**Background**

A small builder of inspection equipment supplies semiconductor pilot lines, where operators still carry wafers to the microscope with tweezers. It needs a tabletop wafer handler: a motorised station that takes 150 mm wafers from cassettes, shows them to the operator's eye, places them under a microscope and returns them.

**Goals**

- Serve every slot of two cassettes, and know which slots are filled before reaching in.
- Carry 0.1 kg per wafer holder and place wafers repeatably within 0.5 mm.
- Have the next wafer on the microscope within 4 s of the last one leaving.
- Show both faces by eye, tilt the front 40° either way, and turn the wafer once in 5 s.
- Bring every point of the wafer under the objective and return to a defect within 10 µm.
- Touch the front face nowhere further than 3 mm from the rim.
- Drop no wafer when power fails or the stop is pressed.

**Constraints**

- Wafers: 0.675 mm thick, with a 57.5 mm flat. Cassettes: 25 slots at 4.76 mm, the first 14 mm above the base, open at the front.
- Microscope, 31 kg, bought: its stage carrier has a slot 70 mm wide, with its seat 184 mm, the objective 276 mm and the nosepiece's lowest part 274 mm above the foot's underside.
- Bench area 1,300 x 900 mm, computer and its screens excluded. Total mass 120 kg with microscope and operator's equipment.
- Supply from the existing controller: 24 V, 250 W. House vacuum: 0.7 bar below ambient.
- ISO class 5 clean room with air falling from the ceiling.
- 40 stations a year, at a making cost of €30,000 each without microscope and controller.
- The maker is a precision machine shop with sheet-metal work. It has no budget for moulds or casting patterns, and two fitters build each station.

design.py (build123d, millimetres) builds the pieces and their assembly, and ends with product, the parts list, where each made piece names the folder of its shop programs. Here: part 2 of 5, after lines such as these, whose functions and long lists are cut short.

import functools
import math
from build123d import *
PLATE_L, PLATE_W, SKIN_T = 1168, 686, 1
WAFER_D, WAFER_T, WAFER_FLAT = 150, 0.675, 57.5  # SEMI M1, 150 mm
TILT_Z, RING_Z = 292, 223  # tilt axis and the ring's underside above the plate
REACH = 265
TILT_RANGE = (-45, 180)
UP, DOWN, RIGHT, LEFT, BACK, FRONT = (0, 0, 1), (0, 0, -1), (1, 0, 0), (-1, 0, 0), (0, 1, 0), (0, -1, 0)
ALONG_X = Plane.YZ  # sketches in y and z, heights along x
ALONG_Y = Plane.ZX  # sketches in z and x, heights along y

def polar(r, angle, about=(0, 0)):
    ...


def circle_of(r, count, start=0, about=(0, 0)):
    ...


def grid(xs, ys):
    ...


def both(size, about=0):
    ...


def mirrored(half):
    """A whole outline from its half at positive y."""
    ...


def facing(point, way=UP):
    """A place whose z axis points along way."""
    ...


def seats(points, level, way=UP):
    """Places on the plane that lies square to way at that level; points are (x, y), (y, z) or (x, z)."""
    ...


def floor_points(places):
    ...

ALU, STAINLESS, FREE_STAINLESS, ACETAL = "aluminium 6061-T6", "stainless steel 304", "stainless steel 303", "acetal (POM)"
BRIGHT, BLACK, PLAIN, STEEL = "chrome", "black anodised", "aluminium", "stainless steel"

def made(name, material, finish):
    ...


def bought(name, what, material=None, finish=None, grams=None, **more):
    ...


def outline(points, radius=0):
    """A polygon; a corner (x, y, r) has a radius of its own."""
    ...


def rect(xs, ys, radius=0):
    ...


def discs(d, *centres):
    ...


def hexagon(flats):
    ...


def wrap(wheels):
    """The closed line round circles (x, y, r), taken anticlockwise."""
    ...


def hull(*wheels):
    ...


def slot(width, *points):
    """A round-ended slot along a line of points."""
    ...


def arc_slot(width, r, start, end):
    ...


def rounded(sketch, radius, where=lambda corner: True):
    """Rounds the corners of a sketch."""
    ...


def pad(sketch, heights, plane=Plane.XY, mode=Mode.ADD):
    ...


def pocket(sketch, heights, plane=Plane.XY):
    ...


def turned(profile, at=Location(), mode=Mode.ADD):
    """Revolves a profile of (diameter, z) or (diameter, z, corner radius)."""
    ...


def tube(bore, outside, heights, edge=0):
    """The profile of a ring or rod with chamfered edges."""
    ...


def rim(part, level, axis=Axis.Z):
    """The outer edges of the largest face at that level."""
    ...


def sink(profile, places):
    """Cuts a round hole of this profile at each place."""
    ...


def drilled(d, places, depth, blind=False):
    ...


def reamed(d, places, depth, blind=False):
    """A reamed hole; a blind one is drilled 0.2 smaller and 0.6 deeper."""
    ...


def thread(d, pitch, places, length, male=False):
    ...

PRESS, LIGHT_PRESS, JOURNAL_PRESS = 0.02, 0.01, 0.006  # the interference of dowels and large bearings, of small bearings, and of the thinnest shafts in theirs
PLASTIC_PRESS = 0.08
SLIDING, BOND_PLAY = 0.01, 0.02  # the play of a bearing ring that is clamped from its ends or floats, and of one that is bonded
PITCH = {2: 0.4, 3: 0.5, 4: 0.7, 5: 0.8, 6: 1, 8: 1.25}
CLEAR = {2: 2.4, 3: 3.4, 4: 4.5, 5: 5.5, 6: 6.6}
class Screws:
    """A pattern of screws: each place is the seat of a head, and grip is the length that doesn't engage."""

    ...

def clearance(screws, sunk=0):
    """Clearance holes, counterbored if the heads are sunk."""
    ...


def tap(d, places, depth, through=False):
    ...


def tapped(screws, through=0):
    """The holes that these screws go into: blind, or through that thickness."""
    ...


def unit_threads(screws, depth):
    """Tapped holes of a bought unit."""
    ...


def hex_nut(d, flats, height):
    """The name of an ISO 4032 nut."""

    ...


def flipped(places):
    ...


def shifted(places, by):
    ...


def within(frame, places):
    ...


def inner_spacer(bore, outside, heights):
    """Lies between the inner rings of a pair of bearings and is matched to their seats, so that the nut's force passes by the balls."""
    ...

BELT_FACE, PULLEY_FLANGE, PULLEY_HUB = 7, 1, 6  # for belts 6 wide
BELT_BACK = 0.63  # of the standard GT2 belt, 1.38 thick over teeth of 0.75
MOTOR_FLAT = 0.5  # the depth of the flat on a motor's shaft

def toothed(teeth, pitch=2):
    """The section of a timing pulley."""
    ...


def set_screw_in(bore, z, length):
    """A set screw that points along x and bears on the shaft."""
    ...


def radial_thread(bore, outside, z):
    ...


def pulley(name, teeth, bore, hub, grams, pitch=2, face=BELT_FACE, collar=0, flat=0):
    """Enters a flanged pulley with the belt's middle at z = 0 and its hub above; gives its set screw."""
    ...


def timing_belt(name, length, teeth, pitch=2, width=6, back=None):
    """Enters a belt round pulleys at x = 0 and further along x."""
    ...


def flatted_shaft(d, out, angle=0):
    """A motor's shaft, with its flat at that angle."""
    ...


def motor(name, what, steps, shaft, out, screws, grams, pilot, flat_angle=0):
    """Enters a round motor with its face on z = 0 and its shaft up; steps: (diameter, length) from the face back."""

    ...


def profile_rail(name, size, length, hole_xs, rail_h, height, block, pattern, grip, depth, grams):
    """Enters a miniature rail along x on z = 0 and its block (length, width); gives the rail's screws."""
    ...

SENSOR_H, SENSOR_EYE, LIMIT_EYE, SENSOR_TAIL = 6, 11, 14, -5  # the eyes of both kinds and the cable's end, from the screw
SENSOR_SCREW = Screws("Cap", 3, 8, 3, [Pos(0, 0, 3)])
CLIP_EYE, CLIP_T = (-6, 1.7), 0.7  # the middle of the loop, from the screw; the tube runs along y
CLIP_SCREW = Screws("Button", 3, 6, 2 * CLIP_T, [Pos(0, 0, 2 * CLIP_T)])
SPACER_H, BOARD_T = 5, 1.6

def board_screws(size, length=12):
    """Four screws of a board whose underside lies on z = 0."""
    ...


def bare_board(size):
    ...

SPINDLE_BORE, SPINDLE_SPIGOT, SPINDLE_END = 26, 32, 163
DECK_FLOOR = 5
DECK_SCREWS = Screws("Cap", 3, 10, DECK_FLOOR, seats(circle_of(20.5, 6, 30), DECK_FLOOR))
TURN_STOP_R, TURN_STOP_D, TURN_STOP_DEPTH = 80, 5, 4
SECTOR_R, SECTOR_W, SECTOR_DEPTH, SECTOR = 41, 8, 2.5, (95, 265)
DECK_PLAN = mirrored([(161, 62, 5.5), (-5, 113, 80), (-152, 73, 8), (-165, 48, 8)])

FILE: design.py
DECK_WALL, TRAY_TOP, SLOT_TOP, CEILING, DECK_TOP = 2.5, 14.5, 20.5, 26, 28
COVER_RIB_X, COVER_RIB_HALF, COVER_RIB_Z = (-86, 126), 27, 22.4  # keeps the cover flat
SLOT_X = (-152, 148)  # the side slots through which the carriers leave
RAIL_Y, BELT_Y, PULLEY_Z = 52, 35, 13.9
ARM_X = -134.5  # the middle of a retracted carrier
REACH_BLOCK, REACH_BLOCK_HOLES, REACH_GUIDE_H = (29, 20), (10, 15), 10
REACH_RAIL_L = REACH + REACH_BLOCK[0] + 3
REACH_RAILS = [Pos(ARM_X + REACH / 2, side * RAIL_Y, DECK_FLOOR) for side in (1, -1)]
REACH_RAIL_SCREWS = profile_rail("Reach", 9, REACH_RAIL_L, [40 * k - 140 for k in range(8)], 6.5, REACH_GUIDE_H, REACH_BLOCK, REACH_BLOCK_HOLES, 3, 3.5, (112, 16))
CARRIER_HALF = 14
# A carrier runs onto a sleeve on a steel pin, which takes its 35 mJ in 1.2 mm; slot and pulleys leave 2.5.
STOP_PIN_H, STOP_SLEEVE_D, STOP_SLEEVE_H, REACH_STOP_Y = 10.3, 11, 6, 49
REACH_STOPS = {side: seats(grid(both(REACH / 2 + CARRIER_HALF + STOP_SLEEVE_D / 2, ARM_X + REACH / 2), [side * REACH_STOP_Y]), DECK_FLOOR) for side in (1, -1)}
REACH_SPAN = timing_belt("Reach belt", 636, (20, 20), back=BELT_BACK)
REACH_MOTOR_X = -151
REACH_DRIVES = [Pos(REACH_MOTOR_X, 0), Pos(REACH_MOTOR_X + REACH_SPAN, 0) * Rot(0, 0, 180)]  # the upper arm's at the rear, the lower arm's at the front
EAR_HALF, MOTOR_EAR_Y, IDLER_EAR_Y = 11, (18, 24), (23.8, 29.8)
REACH_MOTOR_FACE = facing((0, MOTOR_EAR_Y[0], PULLEY_Z), BACK)
REACH_MOTOR_SCREWS = Screws("Cap", 2, 6, 3, seats([polar(6.6, a) for a in (225, 315)], 3))
motor("Reach motor", "DC servo planetary gear motor 22 mm, 24 V 10 W, 5:1, 0.07 N m, 1200 rpm, with 512-line encoder with index", [(17.5, 4), (22, 37)], 5, 21.5, REACH_MOTOR_SCREWS, 85, pilot=7, flat_angle=-90)
IDLER_SCREW = Screws("Button", 3, 16, 10.4, seats([(REACH_SPAN, PULLEY_Z)], IDLER_EAR_Y[1] + 10.4, BACK), locked=True)
IDLER_NUT, IDLER_NUT_Y, IDLER_PLAY = hex_nut(3, 5.5, 2.4), IDLER_EAR_Y[0] + 3, 1  # the idler slides so far each way to tighten the belt
EAR_SCREWS = [Screws("Countersunk", 3, 10, DECK_FLOOR, seats([(x - 7.5, sum(ys) / 2), (x + 7.5, sum(ys) / 2)], 0, DOWN)) for x, ys in ((0, MOTOR_EAR_Y), (REACH_SPAN, IDLER_EAR_Y))]
COVER_SCREWS = [Screws("Countersunk", 3, 6, DECK_TOP - CEILING, seats([(x, sum(ys) / 2)], DECK_TOP)) for x, ys in ((0, MOTOR_EAR_Y), (REACH_SPAN, IDLER_EAR_Y))]
REACH_SENSORS = [Pos(-112, side * 72, DECK_FLOOR) * Rot(0, 0, 180) for side in (1, -1)]
LEAD_GROOVE_X, LEAD_GROOVE_Y, GROOVE_FLOOR, GROOVE_W = 30, (25, 68), 2.8, 3.2  # takes a sensor's lead under belt and rail
# Each arm's tube passes under belt and rail, and then rolls in an upright loop outside the rail: its fixed run lies in a groove of the tray,
# its moving run between two ribs of the cover. Over the stroke the bend goes from x = -141 to -8.5
LOOP_Y, TUBE_X = 64.5, 8
TUBE_GROOVE = [(TUBE_X, 29), (TUBE_X, LOOP_Y - 6), (TUBE_X - 6, LOOP_Y), (-146, LOOP_Y)]
TUBE_CLIPS = [Pos(TUBE_X - CLIP_EYE[0], side * 22.5, DECK_FLOOR) for side in (1, -1)]
LOOP_RIB_X, LOOP_RIB_W, LOOP_RIBS = (-112, 90), 2.5, ((LOOP_Y - 4.5, 23.5), (LOOP_Y + 4.5, 21))  # y and underside of each
TURN_STOP_AT = Pos(-TURN_STOP_R, 0, -TURN_STOP_DEPTH)
MAPPER_AT, MAPPER = Pos(-122, 0, DECK_TOP), (46, 58, 19)
MAPPER_HOLES = grid((-134, -122, -109, -93), both(19))  # two rows, of which the sensor takes one pair
MAPPER_SCREWS = Screws("Button", 3, 6, DECK_TOP - CEILING, seats(grid([0], both(19)), CEILING - DECK_TOP, DOWN))
MAPPER_CABLE = (-106, 0)
REAR_SLOT = grid([-159], both(6.5))
DECK_BOARD = (44, 60)  # joins the deck's cable to its motors and sensors
DECK_PLUGS = {"deck": (-12.5, 0), "upper motor": (12.5, -11), "lower motor": (12.5, 11), "upper home": (0, 22), "lower home": (0, -22), "mapper": (0, 14)}
DECK_BOARD_AT = Pos(72, 0, DECK_FLOOR + SPACER_H)
DECK_BOARD_SCREWS = board_screws(DECK_BOARD, 10)  # they end inside the tray

CARRIER_Z, TAB_HALF, TAB_Y = (DECK_FLOOR + REACH_GUIDE_H, 20), 6, (30.5, 42)
TOOTH_XS, TOOTH_W, TOOTH_DEPTH = (-4, -2, 0, 2, 4), 1.2, 0.8  # the tab's grooves take five teeth of the GT2 belt
CRANK_Y, RISER_X, RISER_HALF, RISER_Y = (80, 104), 6, 12, (112, 125)  # the carrier sweeps forward to its riser
PORT_Y = sum(RISER_Y) / 2
ARM_Z = {1: 39, -1: 29}  # the brackets' undersides; the upper arm runs on the side of positive y
BRACKET_T, BLADE_T, BLADE_HALF, STEP_X = 7, 2, 27, (89, 101)
PORT_X = sum(STEP_X) / 2
BRACKET_PLAN = [(RISER_X - RISER_HALF, RISER_Y[1], 4), (RISER_X + RISER_HALF, RISER_Y[1], 2), (RISER_X + RISER_HALF, 107, 6), (78, BLADE_HALF, 6), (STEP_X[1], BLADE_HALF, 0), (STEP_X[1], -BLADE_HALF, 0),
                (66, -BLADE_HALF, 4), (56, -14, 4), (40, 33, 6), (RISER_X - RISER_HALF, 102, 4)]
BRACKET_PLUGS = [(82, -20), (82, 20), (64, -6)]  # flush screws close the holes by which a setting gauge is held
WAFER_X = 215  # from the carrier's middle
LID_T, LID_PLAY, CHANNEL_W, CHANNEL_DEPTH, PORT_D = 0.5, 0.2, 3.2, 2.2, 2.5  # the vacuum's way to the blade
LID_SUNK = 0.1  # room for the glue: a lid lies under the face that it is let into
CARRIER_CHANNEL, CARRIER_LID_W = [(0, LOOP_Y), (0, CRANK_Y[0]), (RISER_X, CRANK_Y[1]), (RISER_X, PORT_Y)], 5
BRACKET_CHANNEL, LID_W = [(RISER_X, PORT_Y), (RISER_X, 104), (68, 14), (PORT_X, 0)], 7
SUCTION_R, FORK_HALF, FORK_GAP, FORK_TIP = 27, 32, 42, 30
BLADE_CHANNEL = [(PORT_X - WAFER_X, 0), (-SUCTION_R, 0)]
O_RING_SEAT = (5.1, 0.65)  # to the sunk lid: 0.75
BLADE_SCREWS = Screws("Countersunk", 3, 8, 2 * BLADE_T, seats([(PORT_X, -17), (PORT_X, 17)], BRACKET_T + BLADE_T))
BLADE_AT = Pos(WAFER_X, 0, BRACKET_T - BLADE_T)
CLAMP_SEAT, CLAMP_T, BELT_GRIP = 2, 3, 0.5  # the clamp squeezes the GT2 belt's back and keeps its teeth in the tab's grooves


def sided(points, side):
    return [(x, side * y, *r) for x, y, *r in points]


def block_screws(side, inner):
    """The screws that hold a carrier on its block; the inner two pass through the belt clamp too."""
    y, seat = RAIL_Y + (-1 if inner else 1) * REACH_BLOCK_HOLES[1] / 2, CARRIER_Z[1] + inner * CLAMP_SEAT
    return Screws("Cap", 3, 8 + inner * CLAMP_SEAT, seat - CARRIER_Z[0], seats(grid(both(REACH_BLOCK_HOLES[0] / 2), [side * y]), seat))


def riser_screws(side):
    return Screws("Countersunk", 3, 12, BRACKET_T, seats(grid(both(7.5, RISER_X), [side * PORT_Y]), BRACKET_T))


def plug_screws(side):
    return Screws("Countersunk", 3, 6, 0, seats(sided(BRACKET_PLUGS, side), BRACKET_T), locked=True)


def elbow_place(side):
    return Pos(0, side * LOOP_Y, CARRIER_Z[1])


def deck_room():
    """The deck's outline inside its wall."""
    return Sketch([Face(outline(DECK_PLAN).face().outer_wire().offset_2d(-DECK_WALL))])


@made("Deck tray", ALU, BRIGHT)
def make_deck_tray():
    with BuildPart() as tray:
        pad(outline(DECK_PLAN), (0, TRAY_TOP))
        chamfer(rim(tray, 0), 1)
        pocket(deck_room(), (DECK_FLOOR, TRAY_TOP))
        for drive in REACH_DRIVES:
            pocket(drive * rect(both(8.5), (-23.5, 14.5), 2.2), (2.4, DECK_FLOOR))  # room for a motor
        for side in (1, -1):
            for groove in (grid([LEAD_GROOVE_X], LEAD_GROOVE_Y), TUBE_GROOVE):
                pocket(slot(GROOVE_W, *sided(groove, side)), (GROOVE_FLOOR, DECK_FLOOR))
            tap(4, REACH_STOPS[side], DECK_FLOOR, through=True)
        pocket(arc_slot(SECTOR_W, SECTOR_R, *SECTOR), (0, SECTOR_DEPTH))
        sink([(0, 0), (SPINDLE_SPIGOT, 0), (SPINDLE_SPIGOT, -3), (SPINDLE_BORE, -3), (SPINDLE_BORE, -DECK_FLOOR), (0, -DECK_FLOOR)], [facing((0, 0, 0), DOWN)])
        clearance(DECK_SCREWS)
        for screws in EAR_SCREWS:
            clearance(screws.at(*REACH_DRIVES))
        tapped(REACH_RAIL_SCREWS.at(*REACH_RAILS), DECK_FLOOR)
        tapped(SENSOR_SCREW.at(*REACH_SENSORS), DECK_FLOOR)
        tapped(DECK_BOARD_SCREWS.at(DECK_BOARD_AT), DECK_FLOOR)
        tapped(CLIP_SCREW.at(*TUBE_CLIPS), DECK_FLOOR)
        reamed(TURN_STOP_D - PRESS, seats([(-TURN_STOP_R, 0)], DECK_FLOOR), DECK_FLOOR)
    return tray.part


@made("Deck cover", ALU, BRIGHT)
def make_deck_cover():
    front = DECK_PLAN[0][0]
    with BuildPart() as cover:
        pad(outline(DECK_PLAN), (TRAY_TOP, DECK_TOP))
        chamfer(rim(cover, DECK_TOP), 1.5)
        pocket(deck_room(), (TRAY_TOP, CEILING))
        pad(rect(COVER_RIB_X, both(COVER_RIB_HALF), 8), (COVER_RIB_Z, CEILING))
        for side in (1, -1):
            for y, underside in LOOP_RIBS:
                pad(slot(LOOP_RIB_W, *grid(LOOP_RIB_X, [side * y])), (underside, CEILING))
        pocket(rect(SLOT_X, both(120)), (TRAY_TOP, SLOT_TOP))
        pocket(slot(3.2, *REAR_SLOT), (CEILING, DECK_TOP))
        pocket(rect((front - 10, front + 1), both(20)), (TRAY_TOP, SLOT_TOP))  # vent in the front edge
        for screws in COVER_SCREWS:
            clearance(screws.at(*REACH_DRIVES))
        drilled(CLEAR[3], seats(MAPPER_HOLES, DECK_TOP), DECK_TOP - CEILING)
        drilled(6, seats([MAPPER_CABLE], DECK_TOP), DECK_TOP - CEILING)
    return cover.part


@made("Motor ear", ALU, PLAIN)
def make_motor_ear():
    with BuildPart() as ear:
        pad(rect(both(EAR_HALF), MOTOR_EAR_Y), (DECK_FLOOR, CEILING))
        reamed(7, [REACH_MOTOR_FACE * Pos(0, 0, 6)], 6)
        clearance(REACH_MOTOR_SCREWS.at(REACH_MOTOR_FACE), 3)
        tapped(EAR_SCREWS[0])
        tapped(COVER_SCREWS[0])
    return ear.part


@made("Idler ear", ALU, PLAIN)
def make_idler_ear():
    own = Pos(REACH_SPAN, 0)
    with BuildPart() as ear:
        pad(rect(both(EAR_HALF), IDLER_EAR_Y), (DECK_FLOOR, CEILING))
        pocket(slot(CLEAR[3], *grid([PULLEY_Z], both(IDLER_PLAY))), IDLER_EAR_Y, ALONG_Y)
        pocket(slot(5.6, *grid([PULLEY_Z], both(IDLER_PLAY + 1.2))), (IDLER_EAR_Y[0], IDLER_NUT_Y), ALONG_Y)  # keeps the nut from turning
        tapped(EAR_SCREWS[1].seen_from(own))
        tapped(COVER_SCREWS[1].seen_from(own))
    return ear.part


IDLER = "idler pulley GT2, 20 teeth, 6 mm belt, on two ball bearings, bore 3"


@bought("Reach idler", IDLER, "aluminium 6061", PLAIN, 4)
def make_reach_idler():
    with BuildPart() as idler:
        pad(toothed(20), both(BELT_FACE / 2))
        for z in (-BELT_FACE / 2 - PULLEY_FLANGE, BELT_FACE / 2):
            pad(discs(16), (z, z + PULLEY_FLANGE))
        pocket(discs(5.06), both(5))
    return idler.part


@bought("Reach idler sleeve", IDLER, "steel", "ground steel", 1)
def make_reach_idler_sleeve():
    with BuildPart() as sleeve:
        turned(tube(3.05, 5, both(IDLER_SCREW.grip / 2)))
    return sleeve.part


STOP_PIN = "stop pin M4, steel, with polyurethane sleeve 11 x 6, thread lock"


@bought("Reach stop pin", STOP_PIN, "stainless steel", STEEL, 3)
def make_reach_stop_pin():
    top = STOP_PIN_H + STOP_SLEEVE_H
    with BuildPart() as pin:
        turned([(0, -DECK_FLOOR), (4, -DECK_FLOOR), (4, 0), (6, 0), (6, STOP_PIN_H), (5, STOP_PIN_H), (5, top), (0, top)])
        pocket(hexagon(2.5), (top - 3, top))
        thread(4, PITCH[4], [Location()], DECK_FLOOR, male=True)
    return pin.part


@bought("Reach buffer", STOP_PIN, "rubber", "black rubber", 0.6)
def make_reach_buffer():
    with BuildPart() as sleeve:
        turned(tube(5, STOP_SLEEVE_D, (STOP_PIN_H, STOP_PIN_H + STOP_SLEEVE_H)))
    return sleeve.part


def o_ring_port(place, depth):
    """A vacuum port with the seat of a 3 x 1 O-ring."""
    sink([(0, 0), (O_RING_SEAT[0], 0), (O_RING_SEAT[0], -O_RING_SEAT[1]), (PORT_D, -O_RING_SEAT[1]), (PORT_D, -depth), (0, -depth)], [place])


def channel(points, lid_width, z, depth):
    """A vacuum channel in an underside, with the recess of its lid."""
    pocket(slot(lid_width, *points), (z, z + LID_SUNK + LID_T))
    pocket(slot(CHANNEL_W, *points), (z, z + depth))


def lid(points, width, port=None):
    with BuildPart() as strip:
        pad(slot(width - LID_PLAY, *points), (0, LID_T))
        if port:
            drilled(PORT_D, seats([port], LID_T), LID_T)
    return strip.part


def carrier(side):
    top, (rear, front), notch = ARM_Z[side], both(RISER_HALF, RISER_X), 3.5
    edge = [(TAB_HALF, TAB_Y[0], 0), (TAB_HALF, TAB_Y[1], 3.2), (CARRIER_HALF, TAB_Y[1], 1)]
    arm = [(CARRIER_HALF, CRANK_Y[0], 10), (front, CRANK_Y[1], 10), (front, RISER_Y[1], 2), (rear, RISER_Y[1], 4), (rear, CRANK_Y[1], 10), (-CARRIER_HALF, CRANK_Y[0], 10)]
    for_the_loop = [(-CARRIER_HALF, LOOP_Y + notch, 0), (notch - CARRIER_HALF, LOOP_Y + notch, 3.2), (notch - CARRIER_HALF, LOOP_Y - notch, 3.2), (-CARRIER_HALF, LOOP_Y - notch, 0)]
    plan = outline(sided([*edge, *arm, *for_the_loop, *[(-x, y, r) for x, y, r in reversed(edge)]], side))
    with BuildPart() as bar:
        pad(plan, CARRIER_Z)
        pad(plan & rect(both(20), [side * y for y in RISER_Y]), (CARRIER_Z[1], top))
        for x in TOOTH_XS:
            pocket(slot(TOOTH_W, *sided(grid([x], (TAB_Y[0] - 1, BELT_Y + 3.5)), side)), (CARRIER_Z[1] - TOOTH_DEPTH, CARRIER_Z[1]))
        channel(sided(CARRIER_CHANNEL, side), CARRIER_LID_W, CARRIER_Z[0], CHANNEL_DEPTH)
        o_ring_port(Pos(RISER_X, side * PORT_Y, top), top - CARRIER_Z[0])
        tap(3, [elbow_place(side)], CARRIER_Z[1] - CARRIER_Z[0] - CHANNEL_DEPTH, through=True)
        for inner in (True, False):
            clearance(block_screws(side, inner))
        tapped(riser_screws(side).at(Pos(0, 0, top)))
    return bar.part


@made("Upper carrier", ALU, BRIGHT)
def make_upper_carrier():
    return carrier(1)


@made("Lower carrier", ALU, BRIGHT)
def make_lower_carrier():
    return carrier(-1)


@made("Carrier lid", STAINLESS, STEEL)
def make_carrier_lid():
    return lid(CARRIER_CHANNEL, CARRIER_LID_W)


@made("Belt clamp", ALU, PLAIN)
def make_belt_clamp():
    screws = block_screws(1, True).at(Pos(0, 0, -CARRIER_Z[1]))
    half = [(TAB_HALF, BELT_Y - 4, 1), (TAB_HALF, 40.5, 2), (9.5, 40.5, 1), (9.5, 49, 2)]
    with BuildPart() as clamp:
        pad(outline([*half, *[(-x, y, r) for x, y, r in reversed(half)]]), (0, CLAMP_T))
        pocket(rect(both(10), (BELT_Y - 4, BELT_Y + 3.3)), (0, BELT_GRIP))
        clearance(screws, 1)
    return clamp.part


def bracket(side):
    with BuildPart() as arm:
        pad(outline(sided(BRACKET_PLAN, side)), (0, BRACKET_T))
        pocket(rect((STEP_X[0], STEP_X[1] + 1), both(BLADE_HALF + 1)), (BRACKET_T - BLADE_T, BRACKET_T))
        channel(sided(BRACKET_CHANNEL, side), LID_W, 0, CHANNEL_DEPTH)
        o_ring_port(Pos(PORT_X, 0, BRACKET_T - BLADE_T), BRACKET_T - BLADE_T)
        clearance(riser_screws(side))
        sink([(0, 0), (2.24 * 3, 0), (3, -0.62 * 3), (0, -0.62 * 3)], plug_screws(side).places)
        tap(3, shifted(plug_screws(side).places, -0.62 * 3), BRACKET_T - 0.62 * 3, through=True)
        tapped(BLADE_SCREWS, BRACKET_T - BLADE_T)
    return arm.part


@made("Upper bracket", ALU, BRIGHT)
def make_upper_bracket():
    return bracket(1)


@made("Lower bracket", ALU, BRIGHT)
def make_lower_bracket():
    return bracket(-1)


@made("Bracket lid", STAINLESS, STEEL)
def make_bracket_lid():
    return lid(BRACKET_CHANNEL, LID_W, BRACKET_CHANNEL[0])


@made("Blade", ALU, BLACK)
def make_blade():
    root, gap = STEP_X[0] - WAFER_X + 0.1, FORK_GAP / 2
    with BuildPart() as blade:
        pad(outline(mirrored([(root, BLADE_HALF, 0), (-88, BLADE_HALF, 8), (-76, FORK_HALF, 8), (FORK_TIP, FORK_HALF, 6)])), (0, BLADE_T))
        pocket(slot(FORK_GAP, (0, 0), (FORK_TIP + gap, 0)), (0, BLADE_T))
        pocket(arc_slot(4, SUCTION_R, 110, 250), (BLADE_T - 0.3, BLADE_T))
        channel(BLADE_CHANNEL, LID_W, 0, 1.3)
        drilled(2, seats(BLADE_CHANNEL[1:], BLADE_T), BLADE_T)
        drilled(CLEAR[3], seats(BLADE_SCREWS.seen_from(BLADE_AT).points(), BLADE_T), BLADE_T)
    return blade.part


@made("Blade lid", STAINLESS, STEEL)
def make_blade_lid():
    return lid(BLADE_CHANNEL, LID_W, BLADE_CHANNEL[0])


@made("Blade clamp", ALU, BLACK)
def make_blade_clamp():
    with BuildPart() as strip:
        pad(rect((STEP_X[0] + 0.1, STEP_X[1]), both(BLADE_HALF), 1), (BRACKET_T, BRACKET_T + BLADE_T))
        clearance(BLADE_SCREWS)
    return strip.part


@bought("O-ring", "ORING 3x1", finish="black rubber")
def make_o_ring():
    with BuildPart() as ring:
        Torus(2, 0.5)
    return ring.part


@bought("Mapping sensor", "wafer mapping laser sensor 24 V 0.1 A", "aluminium", "black paint", 110)
def make_mapping_sensor():
    with BuildPart() as sensor:
        pad(rect(both(MAPPER[0] / 2), both(MAPPER[1] / 2), 3), (0, MAPPER[2]))
        chamfer(rim(sensor, MAPPER[2]), 1.5)
        pocket(rect(both(22), (6, 13), 2), (-MAPPER[0] / 2, 1 - MAPPER[0] / 2), ALONG_X)  # its window
        unit_threads(MAPPER_SCREWS, 6)
    return sensor.part


@made("Deck board", "FR4", "green plastic")
def make_deck_board():
    return bare_board(DECK_BOARD)


@bought("Wafer", "silicon wafer 150 mm with flat", "glass", "#5c5e66 paint", 28, prop=True)
def make_wafer():
    flat = math.sqrt((WAFER_D / 2) ** 2 - (WAFER_FLAT / 2) ** 2)
    with BuildPart() as wafer:
        pad(discs(WAFER_D) & rect((-WAFER_D, flat), both(WAFER_D)), (0, WAFER_T))
    return wafer.part


# ======================================================================================================
# Edge gripper: foot, upright and tilt. x runs along the tilt axis from the wafer's centre
# ======================================================================================================
FOOT_X, FOOT_HALF, FOOT_T = (-171, 72), 70, 13
PIN_SHANK, PIN_HEAD = 7, 9  # of the pins that place gripper and microscope
FOOT_TOP_SCREW = Screws("Countersunk", 6, 25, FOOT_T + 1, seats([(-10, 0)], FOOT_T))
FOOT_SCREWS = Screws("Cap", 5, 16, 8, seats(grid((-130, -50), both(46)), 7))  # from above, under the box
FOOT_PINS = seats([(-100, -55), (45, -55)], 0, DOWN)  # a round and a diamond one
FOOT_CABLE_AT, FOOT_CABLE_D = (-34, 25), 12
UPRIGHT_X, UPRIGHT_COVER_T, UPRIGHT_WALL, UPRIGHT_RIM = (-166, -145), 3, 4, 6.5
UPRIGHT_HALF, UPRIGHT_KNEE, HEAD_R = 63, 32, 32
UPRIGHT_INSIDE = UPRIGHT_X[1] - UPRIGHT_WALL
UPRIGHT_SCREWS = Screws("Cap", 5, 16, 7, seats([(-156, y) for y in (-45, 0, 45)], FOOT_T - 7, DOWN))
UPRIGHT_DOWELS = seats([(-156, -22), (-156, 26)], FOOT_T)
UPRIGHT_COVER_SCREWS = Screws("Countersunk", 3, 8, UPRIGHT_COVER_T, seats([(-56, 22), (56, 22), (-43.7, 170), (43.7, 170), (0, TILT_Z + HEAD_R - 3.4)], UPRIGHT_X[0] - UPRIGHT_COVER_T, LEFT))
UPRIGHT_CABLE_AT = (32, 44)
BOX_X, BOX_HALF, BOX_TOP, BOX_T, BOX_R = (UPRIGHT_X[1], -25), 52, 107, 1.5, 8
PILLARS = [(-38, 84), (38, 84)]
PILLAR_SCREWS = [Screws("Cap", 4, 12, UPRIGHT_WALL, seats(PILLARS, UPRIGHT_INSIDE, LEFT)), Screws("Button", 4, 8, BOX_T, seats(PILLARS, BOX_X[1] + BOX_T, RIGHT))]
GRIPPER_BOARD = (94, 82)
GRIPPER_PLUGS = {"supply": (22, 2.5), "tilt motor": (28, 27), "brake": (41, 27), "spin motor": (-22, 27), "actuator": (3, 27), "tilt sensor": (-32, 35), "open": (-21, 35), "shut": (-10, 35), "edge": (3, 35)}
GRIPPER_BOARD_AT = Pos(-90, 0, FOOT_T + SPACER_H)

TILT_TEETH, TILT_BELT_X = (48, 24), -154.5
TILT_MOTOR_Z = TILT_Z - timing_belt("Tilt belt", 564, TILT_TEETH, 3, 9)
TILT_MOTOR_PULLEY_SET = pulley("Tilt motor pulley", TILT_TEETH[1], 8, 17, 14, 3, 10, flat=MOTOR_FLAT)
TILT_MOTOR_FACE = facing((UPRIGHT_X[1], 0, TILT_MOTOR_Z), LEFT)
TILT_MOTOR_SCREWS = Screws("Cap", 3, 8, UPRIGHT_WALL, seats([(-18, 0), (18, 0)], UPRIGHT_WALL))
TILT_MOTOR_PULLEY_AT = facing((TILT_BELT_X + 0.7, 0, TILT_MOTOR_Z), LEFT)
TILT_AXIS = facing((0, 0, TILT_Z), RIGHT)  # cartridge, shaft and pulley are drawn with z along it
CARTRIDGE_X, CARTRIDGE_D, CARTRIDGE_SPIGOT = (UPRIGHT_INSIDE, -131), 46, 30
CARTRIDGE_SCREWS = Screws("Countersunk", 3, 10, UPRIGHT_WALL, seats(circle_of(19.5, 4, 45), UPRIGHT_INSIDE, DOWN))
SHAFT_FLANGE_X, SHAFT_FLANGE_D, SHAFT_BORE, SHAFT_END = (-130, -127), 44, 10, -162.5
SHAFT_SCREWS = Screws("Countersunk", 3, 8, 3, seats(circle_of(17, 4, 45), SHAFT_FLANGE_X[0], DOWN))
SHAFT_FLAT, TILT_NUT_X = 7.7, -157  # the nut clamps pulley, inner rings and spacer with 4 kN, whose friction bears 5.5 N m; the flat clocks the pulley
TILT_SENSOR_SCREW = Screws("Cap", 3, 6, 3, SENSOR_SCREW.places)
TILT_STOP_R = 27
TILT_SENSOR = Location(Plane((UPRIGHT_INSIDE, 0, TILT_Z - TILT_STOP_R - LIMIT_EYE), x_dir=UP, z_dir=LEFT))
HUB_D, HUB_X, HUB_CONE, HUB_ARM_X, HUB_ARM_HALF = 60, (-143, -114), 6.5, (-141, -121), 20
HUB_CABLE_X = -126

# The ring: heights are from its underside
RING_R, RING_FLAT, OPENING_R, RING_WALL = 120, 103, 83, 2
TAIL_X, TAIL_HALF, TAIL_NECK, FLAT_START = -120.8, 72, -90, -54
RING_FLOOR, RING_SEAM, RING_CEILING, RING_TOP = 6, 15, 37.5, 40
CAPSTAN_ANGLES = (180, 224, 316, 0, 44, 136)  # the first is driven by the motor
BULGE_AT, BULGE_D = 91, 30  # the opening bulges round each capstan
CAPSTAN_D, GROOVE_D, GROOVE_Z, CAPSTAN_Z = 32, 29, 54, (41, 59)
SHUT_R, GRIP_STROKE, ARM_L, CAM_PIN_L, CAM_TURN = (WAFER_D + GROOVE_D) / 2, 5, 26, 15, 5
ARM_SWING = math.degrees(math.asin(GRIP_STROKE / 2 / ARM_L))  # each way from its middle
PIVOT = (SHUT_R + GRIP_STROKE / 2, ARM_L)
SWING_ARMS = [Rot(0, 0, angle) * Pos(*PIVOT) * Rot(0, 0, ARM_SWING - 90) for angle in CAPSTAN_ANGLES]  # drawn open
SPINDLES = [arm * Pos(ARM_L, 0) for arm in SWING_ARMS]
CAM_Z, CAM_R, CAM_LUG_TOP = (RING_FLOOR + 0.05, 9.05), (86.5, 100), 15
SWING_ARM_Z, LOW_BEARING_Z = (9.15, 25.9), 12
PIVOT_D, PIVOT_L, IDLER_PIVOT_L = 4, 20, 28
IDLERS = [polar(92.5, angle) for angle in (90, 270)]
ROLLER_D, ROLLER_Z, ROLLER_ANGLES = 6, (6.3, 10), (21, 113, 247, 339)  # they centre the cam ring
ROLLER_PLAY = 0.2  # room for the acetal to grow as the motors warm it; spring and rod keep it on the first two rollers
ROLLERS = [polar(CAM_R[1] + ROLLER_D / 2 + ROLLER_PLAY, angle) for angle in ROLLER_ANGLES]
SHEAVE_D, SHEAVE_PITCH_D, SHEAVE_ROOT, VEE, CORD_D, CORD_ZS = 13, 12, 9.4, 40, 2, (31, 35)  # the cord wedges between the flanks of a vee, clear of its root
CAPSTAN_SEAT, STEM_D = 53.5, 6
WASHER_T, JOURNAL_SHORT = 0.5, 0.3
SPINDLE_SCREW = Screws("Button", 3, 6, WASHER_T + JOURNAL_SHORT, [facing((0, 0, LOW_BEARING_Z - WASHER_T), DOWN)], locked=True)  # clamps the inner rings on their spacer
CAPSTAN_SCREW = Screws("Cap", 2, 8, 2.5, [Pos(0, 0, CAPSTAN_SEAT + 2.5)], locked=True)
RING_BOSSES = [(-72, 83), (-72, -83), (44, 99), (44, -99), (111, 33), (111, -33)]
RING_SCREWS = Screws("Cap", 3, 16, RING_SEAM - 5, seats(RING_BOSSES, 5, DOWN))
HUB_SCREWS = Screws("Cap", 4, 20, RING_SEAM - 5, seats([(-131, -13), (-131, 13)], 5, DOWN))
HUB_DOWELS = seats([(-137, -5), (-137, 5)], RING_SEAM)
SPIN_MOTOR_AT = Pos(-101, 59, RING_FLOOR)  # nearly in line with the first swing arm; its belt clears the cover's inner wall when that is shut
SPIN_MOTOR_SCREWS = Screws("Cap", 2, 8, 3.8, seats([(0, -6), (0, 6)], -3.8, DOWN))

SPIN_SHEAVE_SET = set_screw_in(3, 31, 4)
ACTUATOR_X, ACTUATOR_Y, ACTUATOR_Z, ACTUATOR_HALF, ROD_END_Y = -108, (-66, -36), 15, 10, -17
LOST_MOTION = 1.5  # the rod only pushes the cam ring open; it draws back so much further, and spring and belt alone grip the wafer
LUG_ANGLE = math.degrees(math.atan2(ROD_END_Y, ACTUATOR_X))  # the slot in which the rod's pin runs
ACTUATOR_STROKE = round(ROD_END_Y - ACTUATOR_X * math.tan(math.radians(LUG_ANGLE + CAM_TURN)), 1)
ACTUATOR_SCREWS = Screws("Cap", 2, 6, 2.8, seats([(ACTUATOR_X, y) for y in (-60, -42)], 2.2, DOWN))
SPRING_X, SPRING_Y, SPRING_Z = 109, (-14, 6), 10.5
SPRING_SEAT_SCREWS = Screws("Cap", 2, 8, 3.8, seats([(SPRING_X - 4.5, -18.5), (SPRING_X + 4.5, -18.5)], 2.2, DOWN))
FLAG_R, FLAG_ANGLE = 109, 169  # a tab of the cam ring lies under one sensor when it is open, and under the other when it is shut
CAM_SENSORS = [Pos(*polar(FLAG_R, FLAG_ANGLE + turn), RING_FLOOR + SPACER_H) * Rot(0, 0, way) * Pos(-LIMIT_EYE, 0) for turn, way in ((0, -90), (CAM_TURN, 90))]
CAM_SENSOR_SCREW = Screws("Cap", 3, 12, SENSOR_SCREW.grip + SPACER_H, SENSOR_SCREW.places)
EDGE_SENSOR_ANGLE = 202
EDGE_SENSOR_AT = Rot(0, 0, EDGE_SENSOR_ANGLE) * Pos(0, 0, RING_TOP)
EDGE_SENSOR_SCREWS = Screws("Cap", 3, 10, 5.5, seats([(98, -7), (98, 7)], 5.5))
EDGE_SENSOR_CABLE = (105, 0)


def upright_profile(inset=0, knee=UPRIGHT_KNEE):
    return hull((UPRIGHT_HALF - 12, knee, 12 - inset), (0, TILT_Z, HEAD_R - inset), (12 - UPRIGHT_HALF, knee, 12 - inset))


def upright_outline():
    return upright_profile() + rect(both(UPRIGHT_HALF), (FOOT_T, UPRIGHT_KNEE))


@made("Gripper foot", ALU, BRIGHT)
def make_gripper_foot():
    with BuildPart() as foot:
        pad(rect(FOOT_X, both(FOOT_HALF), 8), (0, FOOT_T))
        fillet(rim(foot, FOOT_T), 5)
        fillet(rim(foot, 0), 3)
        clearance(Screws("Countersunk", 6, 25, FOOT_T, FOOT_TOP_SCREW.places))
        clearance(UPRIGHT_SCREWS, 7)
        clearance(Screws("Cap", 5, 16, FOOT_SCREWS.grip - SKIN_T, FOOT_SCREWS.places), FOOT_T - 7)
        tapped(board_screws(GRIPPER_BOARD).at(GRIPPER_BOARD_AT))
        reamed(6 - PRESS, FOOT_PINS, PIN_SHANK, blind=True)
        reamed(4 - PRESS, UPRIGHT_DOWELS, 6, blind=True)
        drilled(FOOT_CABLE_D, seats([FOOT_CABLE_AT], FOOT_T), FOOT_T)
    return foot.part


@made("Upright", ALU, BRIGHT)
def make_upright():
    room = upright_profile(UPRIGHT_RIM, UPRIGHT_KNEE + 4)
    stop = [a - 90 for a in (TILT_RANGE[0] - 2, TILT_RANGE[1] + 2)]
    with BuildPart() as upright:
        pad(upright_outline(), UPRIGHT_X, ALONG_X)
        chamfer([e for e in rim(upright, UPRIGHT_X[1], Axis.X) if e.center().Z > FOOT_T + 0.1], 2)
        pocket(room, (UPRIGHT_X[0], UPRIGHT_INSIDE), ALONG_X)
        pocket(discs(CARTRIDGE_SPIGOT, (0, TILT_Z)) + discs(14, UPRIGHT_CABLE_AT) + slot(28, (0, TILT_MOTOR_Z - 1), (0, TILT_MOTOR_Z + 1)), UPRIGHT_X, ALONG_X)
        for at in TILT_MOTOR_SCREWS.at(TILT_MOTOR_FACE).places:
            y, z = at.position.Y, at.position.Z
            pocket(slot(CLEAR[3], (y, z - 1), (y, z + 1)), UPRIGHT_X, ALONG_X)
        pocket(Pos(0, TILT_Z) * arc_slot(3.6, TILT_STOP_R, *stop), (UPRIGHT_X[1] - 2.5, UPRIGHT_X[1]), ALONG_X)
        drilled(3, [TILT_SENSOR * Pos(LIMIT_EYE, 0)], UPRIGHT_WALL)  # the sensor sees the stop pin when the ring is level
        clearance(CARTRIDGE_SCREWS.at(TILT_AXIS))
        clearance(PILLAR_SCREWS[0])
        tapped(TILT_SENSOR_SCREW.at(TILT_SENSOR), UPRIGHT_WALL)
        tapped(UPRIGHT_COVER_SCREWS)
        tapped(UPRIGHT_SCREWS)
        reamed(4, flipped(UPRIGHT_DOWELS), 6.5, blind=True)
    return upright.part


@made("Upright cover", ALU, BRIGHT)
def make_upright_cover():
    outside = UPRIGHT_X[0] - UPRIGHT_COVER_T
    with BuildPart() as cover:
        pad(upright_outline(), (outside, UPRIGHT_X[0]), ALONG_X)
        chamfer([e for e in rim(cover, outside, Axis.X) if e.center().Z > FOOT_T + 0.1], 1)
        clearance(UPRIGHT_COVER_SCREWS)
    return cover.part


def box_profile(inset=0):
    half, top, r = BOX_HALF - inset, BOX_TOP - inset, BOX_R - inset
    return outline([(-half, FOOT_T), (half, FOOT_T), (half, top, r), (-half, top, r)])


@made("Box hood", STAINLESS, BRIGHT)
def make_box_hood():
    with BuildPart() as hood:
        pad(box_profile() - box_profile(BOX_T), BOX_X, ALONG_X)
    return hood.part


@made("Box end", STAINLESS, BRIGHT)
def make_box_end():
    with BuildPart() as end:
        pad(box_profile(), (BOX_X[1], BOX_X[1] + BOX_T), ALONG_X)
        clearance(PILLAR_SCREWS[1])
    return end.part


@bought("Box pillar", "hexagon standoff M4 x 120, tapped both ends", "aluminium", PLAIN, 13)
def make_box_pillar():
    length = BOX_X[1] - BOX_X[0]
    with BuildPart() as pillar:
        pad(hexagon(7), (0, length))
        tap(4, [Pos(0, 0, length), facing((0, 0, 0), DOWN)], 10, through=True)
    return pillar.part


@made("Gripper board", "FR4", "green plastic")
def make_gripper_board():
    return bare_board(GRIPPER_BOARD)


TILT_MOTOR = "planetary stepper gear motor NEMA 17 x 48, 24 V 1.2 A, 5:1, 1.8 N m at its output, with 0.25 N m power-off brake"


@bought("Tilt motor", TILT_MOTOR, "steel", "black paint", 680)
def make_tilt_motor():
    with BuildPart() as case:
        turned(tube(0, 42, (-28, 0), 0.5))
        pad(discs(22), (0, 2))
        pad(outline([p for k in range(4) for p in (polar(26.6, 90 * k + 37), polar(26.6, 90 * k + 53))]), (-76, -28))
        turned(tube(0, 37, (-108, -76), 0.5))  # the brake
        pocket(discs(8.06), (-12, 2))
        unit_threads(TILT_MOTOR_SCREWS, 6)
    return case.part


@bought("Tilt motor shaft", TILT_MOTOR, "steel", "ground steel")
def make_tilt_motor_shaft():
    return flatted_shaft(8, 20.5)


@bought("Tilt pulley", "timing pulley GT3, 48 teeth, 9 mm belt, bore 17 with flat, recessed", "aluminium 6061", PLAIN, 30)
def make_tilt_pulley():
    with BuildPart() as wheel:
        pad(toothed(TILT_TEETH[0], 3), both(5, TILT_BELT_X))
        pad(discs(19.8), (TILT_BELT_X + 5, CARTRIDGE_X[0]))
        pocket(discs(17) & rect((-9, SHAFT_FLAT + 0.03), both(9)), (TILT_BELT_X - 5, CARTRIDGE_X[0]))
        pocket(discs(36), (TILT_BELT_X - 5, TILT_NUT_X))  # room for the nut's socket spanner
    return wheel.part


@made("Tilt cartridge", ALU, PLAIN)
def make_tilt_cartridge():
    (low, high), spigot, seat = CARTRIDGE_X, CARTRIDGE_SPIGOT - 0.04, 26 - LIGHT_PRESS
    with BuildPart() as cartridge:
        turned([(26.6, low), (spigot - 0.6, low), (spigot, low + 0.3), (spigot, UPRIGHT_X[1]), (CARTRIDGE_D, UPRIGHT_X[1]), (CARTRIDGE_D, high - 0.5), (CARTRIDGE_D - 1, high),
                (26.6, high), (seat, high - 0.3), (seat, high - 5), (23.5, high - 5), (23.5, low + 5), (seat, low + 5), (seat, low + 0.3)])
        tapped(CARTRIDGE_SCREWS)
    return cartridge.part


@made("Tilt shaft", FREE_STAINLESS, STEEL)
def make_tilt_shaft():
    step, flange, (back, face) = TILT_NUT_X + 2, SHAFT_FLANGE_D - 0.04, SHAFT_FLANGE_X
    with BuildPart() as shaft:
        turned([(SHAFT_BORE + 1, SHAFT_END), (13.6, SHAFT_END), (15, SHAFT_END + 0.7), (15, step), (16.4, step), (17 - SLIDING, step + 0.3), (17 - SLIDING, CARTRIDGE_X[1]), (19.8, CARTRIDGE_X[1]), (19.8, back),
                (flange, back), (flange, face - 0.4), (flange - 0.8, face), (SHAFT_BORE + 2, face), (SHAFT_BORE, face - 1), (SHAFT_BORE, SHAFT_END + 0.5)])
        pocket(rect((SHAFT_FLAT, 9), both(9)), (SHAFT_END, CARTRIDGE_X[0] + 0.3))
        thread(15, 1, [Pos(0, 0, step)], step - SHAFT_END, male=True)
        clearance(SHAFT_SCREWS)
    return shaft.part


@made("Tilt spacer", FREE_STAINLESS, STEEL)
def make_tilt_spacer():
    return inner_spacer(17.1, 19.8, (CARTRIDGE_X[0] + 5, CARTRIDGE_X[1] - 5))


@bought("Shaft liner", "PTFE tube 10 x 8.5, 33.5 long, cable bush", "PTFE", "white plastic", 1.5)
def make_shaft_liner():
    with BuildPart() as liner:
        turned(tube(8.5, SHAFT_BORE + PLASTIC_PRESS, (SHAFT_END + 0.5, SHAFT_FLANGE_X[1] - 1.5), 0.3))
    return liner.part


@made("Tilt hub", ALU, BRIGHT)
def make_tilt_hub():
    foot, ring = RING_Z + RING_SEAM, Pos(0, 0, RING_Z)
    arm = rounded(discs(HUB_D, (0, TILT_Z)) + rect(both(HUB_ARM_HALF), (foot, TILT_Z)), 5, lambda v: abs(abs(v.X) - HUB_ARM_HALF) < 0.01 and v.Y > foot + 1)
    with BuildPart() as hub:
        turned([(0, HUB_X[0]), (HUB_D - 2, HUB_X[0]), (HUB_D, HUB_X[0] + 1), (HUB_D, HUB_X[1] - HUB_CONE), (HUB_D - 2 * HUB_CONE, HUB_X[1]), (0, HUB_X[1])], TILT_AXIS)
        pad(arm, HUB_ARM_X, ALONG_X)
        turned([(0, HUB_X[0]), (CARTRIDGE_D + 1.5, HUB_X[0]), (CARTRIDGE_D + 1.5, -129), (SHAFT_FLANGE_D, -129), (SHAFT_FLANGE_D, SHAFT_FLANGE_X[1]), (0, SHAFT_FLANGE_X[1])], TILT_AXIS, Mode.SUBTRACT)
        pocket(hull((0, TILT_Z - 15, 5), (0, TILT_Z, 8)), (SHAFT_FLANGE_X[1], -118.5), ALONG_X)  # the cables' way
        drilled(8, [facing((HUB_CABLE_X, 0, foot), DOWN)], TILT_Z - 14 - foot, blind=True)
        tapped(SHAFT_SCREWS.at(TILT_AXIS))
        tapped(HUB_SCREWS.at(ring))
        reamed(3, flipped(within(ring, HUB_DOWELS)), 5.5, blind=True)
        reamed(3 - PRESS, [facing((HUB_X[0], 0, TILT_Z - TILT_STOP_R), LEFT)], 6, blind=True)
    return hub.part


def ring_outline(inset=0):
    """The ring between its outer wall and its opening, less a wall of that thickness."""
    flat, tail = RING_FLAT - inset, TAIL_HALF - inset
    lean = inset * math.tan(math.atan2(RING_FLAT - TAIL_HALF, FLAT_START - TAIL_NECK) / 2)
    half = [(RING_R + 10, flat, 0), (FLAT_START + lean, flat, 6 - inset), (TAIL_NECK + lean, tail, 6 + inset), (TAIL_X + inset, tail, 5 - inset)]
    outer = outline(mirrored(half)) & (discs(2 * (RING_R - inset)) + rect((-130, 0), both(110)))
    outer = rounded(outer, 6 - inset, lambda v: v.X > 0 and abs(abs(v.Y) - flat) < 0.01)
    opening = discs(2 * (OPENING_R + inset)) - discs(BULGE_D - 2 * inset, *[polar(BULGE_AT, a) for a in CAPSTAN_ANGLES])
    return outer - rounded(opening, 4.2 + inset, lambda v: abs(math.hypot(v.X, v.Y) - OPENING_R - inset) < 0.01 and min(math.dist((v.X, v.Y), polar(BULGE_AT, a)) for a in CAPSTAN_ANGLES) < BULGE_D / 2 + 0.01)


def ring_room():
    """The room inside the ring, less the bosses of its screws."""
    room = ring_outline(RING_WALL)
    bosses = [Pos(x, y) * Rot(0, 0, math.degrees(math.atan2(y, x))) * discs(8) for x, y in RING_BOSSES]
    return rounded(room - bosses, 3.2, lambda v: min(math.dist((v.X, v.Y), at) for at in RING_BOSSES) < 4.01)


@made("Ring base", ALU, BRIGHT)
def make_ring_base():
    tongue = rect((HUB_ARM_X[0], TAIL_X + 1), both(HUB_ARM_HALF))
    plan = rounded(ring_outline() + tongue, 3.2, lambda v: abs(abs(v.Y) - HUB_ARM_HALF) < 0.01 and v.X < TAIL_X + 0.01)
    with BuildPart() as base:
        pad(plan, (0, RING_SEAM))
        chamfer(base.faces().sort_by(Axis.Z)[0].edges(), 2)
        pocket(ring_room() + slot(8, (HUB_CABLE_X, 0), (-112, 0)), (RING_FLOOR, RING_SEAM))
        pocket(rect(both(ACTUATOR_HALF + 0.1, ACTUATOR_X), (ACTUATOR_Y[0] - 2.5, ACTUATOR_Y[1] + 2.5), 2.2), (ACTUATOR_Z - ACTUATOR_HALF, RING_FLOOR))
        tap(3, seats([*floor_points(SWING_ARMS), *IDLERS, *ROLLERS], RING_FLOOR), RING_FLOOR, through=True)
        tapped(CAM_SENSOR_SCREW.at(*CAM_SENSORS), RING_FLOOR)
        for screws, sunk in ((RING_SCREWS, 5), (HUB_SCREWS, 5), (SPIN_MOTOR_SCREWS.at(SPIN_MOTOR_AT), 2.2), (ACTUATOR_SCREWS, 2.2), (SPRING_SEAT_SCREWS, 2.2)):
            clearance(screws, sunk)
        reamed(3 - PRESS, HUB_DOWELS, 5, blind=True)
    return base.part


@made("Ring cover", ALU, BRIGHT)
def make_ring_cover():
    with BuildPart() as cover:
        pad(ring_outline(), (RING_SEAM, RING_TOP))
        chamfer(cover.faces().sort_by(Axis.Z)[-1].edges(), 2)
        pocket(ring_room(), (RING_SEAM, RING_CEILING))
        pad(Rot(0, 0, EDGE_SENSOR_ANGLE) * slot(8, *EDGE_SENSOR_SCREWS.points()), (RING_TOP - 6, RING_CEILING))
        pocket(Sketch() + [Rot(0, 0, a) * slot(STEM_D + 1.4, (SHUT_R, 0), (SHUT_R + GRIP_STROKE, 0)) for a in CAPSTAN_ANGLES], (RING_CEILING, RING_TOP))
        tapped(RING_SCREWS)
        tapped(EDGE_SENSOR_SCREWS.at(EDGE_SENSOR_AT), 6)
        drilled(4, [EDGE_SENSOR_AT * Pos(*EDGE_SENSOR_CABLE)], RING_TOP - RING_CEILING)
    return cover.part


def cam_slot(arm):
    """Where a swing arm's pin lies in the cam ring when open and when shut."""
    shut = Rot(0, 0, -CAM_TURN) * arm * Rot(0, 0, -2 * ARM_SWING)
    return [(at * Pos(CAM_PIN_L, 0)).position for at in (arm, shut)]


@made("Cam ring", ACETAL, "white plastic")
def make_cam_ring():
    seat, lug = (SPRING_Y[1], SPRING_Y[1] + 9), Rot(0, 0, LUG_ANGLE)
    plan = discs(2 * CAM_R[1]) + rect((95, SPRING_X + 4.5), seat)
    plan += [lug * rect((92, 117), (-4.5, 4.5 + LOST_MOTION), 4), slot(5, polar(95, FLAG_ANGLE), polar(FLAG_R, FLAG_ANGLE))]
    plan = rounded(plan, 3.2, lambda v: abs(math.hypot(v.X, v.Y) - CAM_R[1]) < 0.01 and abs(v.Y) > 1)
    passes, cams = [], [lug * rect((107.4, 114), (-1.55, 1.55 + LOST_MOTION), 1.55)]
    for x, y in [*floor_points(SWING_ARMS), *IDLERS]:
        angle = math.degrees(math.atan2(y, x))
        passes.append(arc_slot(PIVOT_D + 0.6, math.hypot(x, y), angle - CAM_TURN - 0.5, angle + 0.3))
    for arm in SWING_ARMS:
        a, b = cam_slot(arm)
        cams.append(slot(3.1, *[(p.X, p.Y) for p in (a + (a - b) * 0.06, b + (b - a) * 0.1)]))
    with BuildPart() as cam:
        pad(plan - discs(2 * CAM_R[0]) - passes - cams, CAM_Z)
        pad(rect(both(4.5, SPRING_X), seat), (CAM_Z[1], CAM_LUG_TOP))
        reamed(4 - PLASTIC_PRESS, [facing((SPRING_X, SPRING_Y[1], SPRING_Z), FRONT)], 5, blind=True)
    return cam.part


CAM_ROLLER = "miniature cam follower 6 x 4 with M3 stud, stainless, thread lock"


@bought("Cam roller", CAM_ROLLER, "stainless steel", "ground steel", 0.5)
def make_cam_roller():
    with BuildPart() as roller:
        turned(tube(4.04, ROLLER_D, ROLLER_Z))
    return roller.part


@bought("Cam roller stud", CAM_ROLLER, "stainless steel", "ground steel", 0.8)
def make_cam_roller_stud():
    low, high = ROLLER_Z[0] - 0.05, ROLLER_Z[1] + 0.05
    with BuildPart() as stud:
        turned([(0, RING_FLOOR - 5), (3, RING_FLOOR - 5), (3, RING_FLOOR), (5, RING_FLOOR), (5, low), (4, low), (4, high), (5, high), (5, high + 1), (0, high + 1)])
        pocket(hexagon(2), (high - 1, high + 1))
        thread(3, PITCH[3], [Pos(0, 0, RING_FLOOR)], 5, male=True)
    return stud.part


@made("Swing arm", ALU, PLAIN)
def make_swing_arm():
    (low, high), seat = SWING_ARM_Z, 11 + BOND_PLAY
    plan = rounded(slot(9, (0, 0), (ARM_L, 0)) + discs(15, (ARM_L, 0)), 4.2, lambda v: abs(abs(v.Y) - 4.5) < 0.01 and v.X > 1)
    with BuildPart() as arm:
        pad(plan, SWING_ARM_Z)
        turned([(0, low), (9.5, low), (9.5, LOW_BEARING_Z), (seat, LOW_BEARING_Z), (seat, high - 0.3), (11.6, high), (0, high)], Pos(ARM_L, 0), Mode.SUBTRACT)
        reamed(PIVOT_D, [Pos(0, 0, high)], high - low)
        reamed(3 - PRESS, [facing((CAM_PIN_L, 0, low), DOWN)], 5.2, blind=True)
    return arm.part


@made("Bearing spacer", FREE_STAINLESS, STEEL)
def make_bearing_spacer():
    return inner_spacer(5.1, 6.8, (LOW_BEARING_Z + 5, SWING_ARM_Z[1] - 5))


@bought("Washer M3", "ISO7089 M3", finish=STEEL)
def make_washer_m3():
    with BuildPart() as washer:
        turned(tube(3.2, 7, (0, WASHER_T)))
    return washer.part


def sheave_groove(z):
    """The points of a groove for the round belt, from below."""
    lean = math.radians(VEE / 2)
    root, mouth = (round(CORD_D / 2 / math.cos(lean) + (d - SHEAVE_PITCH_D) / 2 * math.tan(lean), 3) for d in (SHEAVE_ROOT, SHEAVE_D))
    return [(SHEAVE_D, z - mouth), (SHEAVE_ROOT, z - root), (SHEAVE_ROOT, z + root), (SHEAVE_D, z + mouth)]


@made("Capstan spindle", FREE_STAINLESS, STEEL)
def make_capstan_spindle():
    end, shoulder, stem = LOW_BEARING_Z + JOURNAL_SHORT, SWING_ARM_Z[1], STEM_D - 0.04
    with BuildPart() as spindle:
        turned([(0, end), (4.4, end), (5 - SLIDING, end + 0.3), (5 - SLIDING, shoulder), (6.8, shoulder), (6.8, 29), (SHEAVE_D, 29), *sheave_groove(CORD_ZS[0]), *sheave_groove(CORD_ZS[1]), (SHEAVE_D, 37),
                (stem, 37), (stem, CAPSTAN_SEAT - 0.3), (stem - 0.6, CAPSTAN_SEAT), (0, CAPSTAN_SEAT)])
        tapped(SPINDLE_SCREW)
        tapped(CAPSTAN_SCREW)
    return spindle.part


@made("Capstan", ACETAL, "black plastic")
def make_capstan():
    low, top = CAPSTAN_Z
    with BuildPart() as capstan:
        turned([(STEM_D, low), (14, low), (14, 49.5), (CAPSTAN_D - 2, 49.5), (CAPSTAN_D, 50.5), (CAPSTAN_D, 52.2), (GROOVE_D, GROOVE_Z - 0.05), (GROOVE_D, GROOVE_Z + 0.75), (CAPSTAN_D, 56),
                (CAPSTAN_D, top - 1.2), (CAPSTAN_D - 2.4, top), (0, top), (0, CAPSTAN_SEAT), (STEM_D, CAPSTAN_SEAT)])
        clearance(CAPSTAN_SCREW, 3)
    return capstan.part


@made("Belt idler", ACETAL, "white plastic")
def make_belt_idler():
    low, top = SWING_ARM_Z[0], RING_FLOOR + IDLER_PIVOT_L - 0.2
    with BuildPart() as idler:
        turned([(PIVOT_D + 0.1, low), (8, low), (8, 28.5), (SHEAVE_D, 28.5), *sheave_groove(CORD_ZS[0]), (SHEAVE_D, top), (PIVOT_D + 0.1, top)])
    return idler.part


@made("Spin sheave", ALU, PLAIN)
def make_spin_sheave():
    with BuildPart() as sheave:
        turned([(0, 28.5), (SHEAVE_D, 28.5), *sheave_groove(CORD_ZS[1]), (SHEAVE_D, 37), (0, 37)])
        reamed(3, [Pos(0, 0, 37)], 8.5)
        radial_thread(3, SHEAVE_D, 31)
    return sheave.part


@made("Spring seat", ALU, PLAIN)
def make_spring_seat():
    with BuildPart() as seat:
        pad(rect(both(7, SPRING_X), (-23, SPRING_Y[0]), 1), (RING_FLOOR, RING_SEAM))
        reamed(4 - PRESS, [facing((SPRING_X, SPRING_Y[0], SPRING_Z), BACK)], 6, blind=True)
        tapped(SPRING_SEAT_SCREWS, RING_SEAM - RING_FLOOR)
    return seat.part


SPRING_WIRE, SPRING_D, SPRING_COILS, SPRING_FREE = 0.7, 6.4, 17, 37  # 11.3 N open, 5 N shut


@made("Closing spring", STAINLESS, STEEL)
def make_closing_spring():
    with BuildPart() as spring:
        turned(tube(SPRING_D - 2 * SPRING_WIRE, SPRING_D, (0, SPRING_Y[1] - SPRING_Y[0])))
    return spring.part


def shoulder_screw(name, length):
    def make_shoulder_screw():
        with BuildPart() as screw:
            turned([(0, -5), (3, -5), (3, 0), (PIVOT_D - 0.04, 0), (PIVOT_D - 0.04, length), (7, length), (7, length + 3), (0, length + 3)])
            pocket(hexagon(2.5), (length + 1, length + 3))
            thread(3, PITCH[3], [Location()], 5, male=True)
        return screw.part

    bought(name, f"shoulder screw 4 x {length}, M3, thread lock", "stainless steel", STEEL, round(1 + length * 0.1, 1))(make_shoulder_screw)


shoulder_screw("Arm pivot", PIVOT_L)
shoulder_screw("Idler pivot", IDLER_PIVOT_L)


def round_belt(name, centres, z, stretch):
    wheels = [(x, y, SHEAVE_PITCH_D / 2) for x, y in centres]

    def make_round_belt():
        path = Pos(0, 0, z) * wrap(wheels)
        with BuildPart() as belt:
            sweep(Plane(path @ 0, z_dir=path % 0) * discs(CORD_D), path)
        return belt.part

    length = sum(math.dist(a, b) for a, b in zip(centres, [*centres[1:], centres[0]])) + 2 * math.pi * wheels[0][2]
    bought(name, f"elastic round drive belt 2 mm, polyurethane 75 Shore A, endless, {length / (1 + stretch):.0f} long", "TPU", "orange plastic", round(length * 0.0035, 1), flexible=True)(make_round_belt)


# Shut on a wafer, the long belt is still stretched 6 %, to 1.9 N; in the vees its 44 degrees on the driven capstan pass 11 mN m, against 4 of drag.
# Belt and spring then press each capstan on the wafer with 2.2 N; opening takes 24 N at the rod.
round_belt("Capstan belt", sorted([*floor_points(SPINDLES), *IDLERS], key=lambda p: math.atan2(p[1], p[0])), CORD_ZS[0], 0.1)
round_belt("Spin belt", floor_points([SPIN_MOTOR_AT, SPINDLES[0]]), CORD_ZS[1], 0.07)
SPIN_MOTOR = "geared stepper motor 20 mm, 24 V 0.15 A, 10:1, 0.03 N m"
ACTUATOR = "captive linear stepper actuator 20 x 20 x 30, 24 V 0.5 A, lead screw 1 mm, stroke 12, 45 N, side mounting, with pin end"


@bought("Spin motor", SPIN_MOTOR, "steel", "zinc steel", 30)
def make_spin_motor():
    with BuildPart() as case:
        turned(tube(0, 20, (0, 22), 0.5))
        pocket(discs(3.06), (12, 22))
        unit_threads(SPIN_MOTOR_SCREWS, 5)
    return case.part


@bought("Spin motor shaft", SPIN_MOTOR, "steel", "ground steel")
def make_spin_motor_shaft():
    with BuildPart() as shaft:
        turned(tube(0, 2.98, (12.1, 31), 0.2))
    return shaft.part
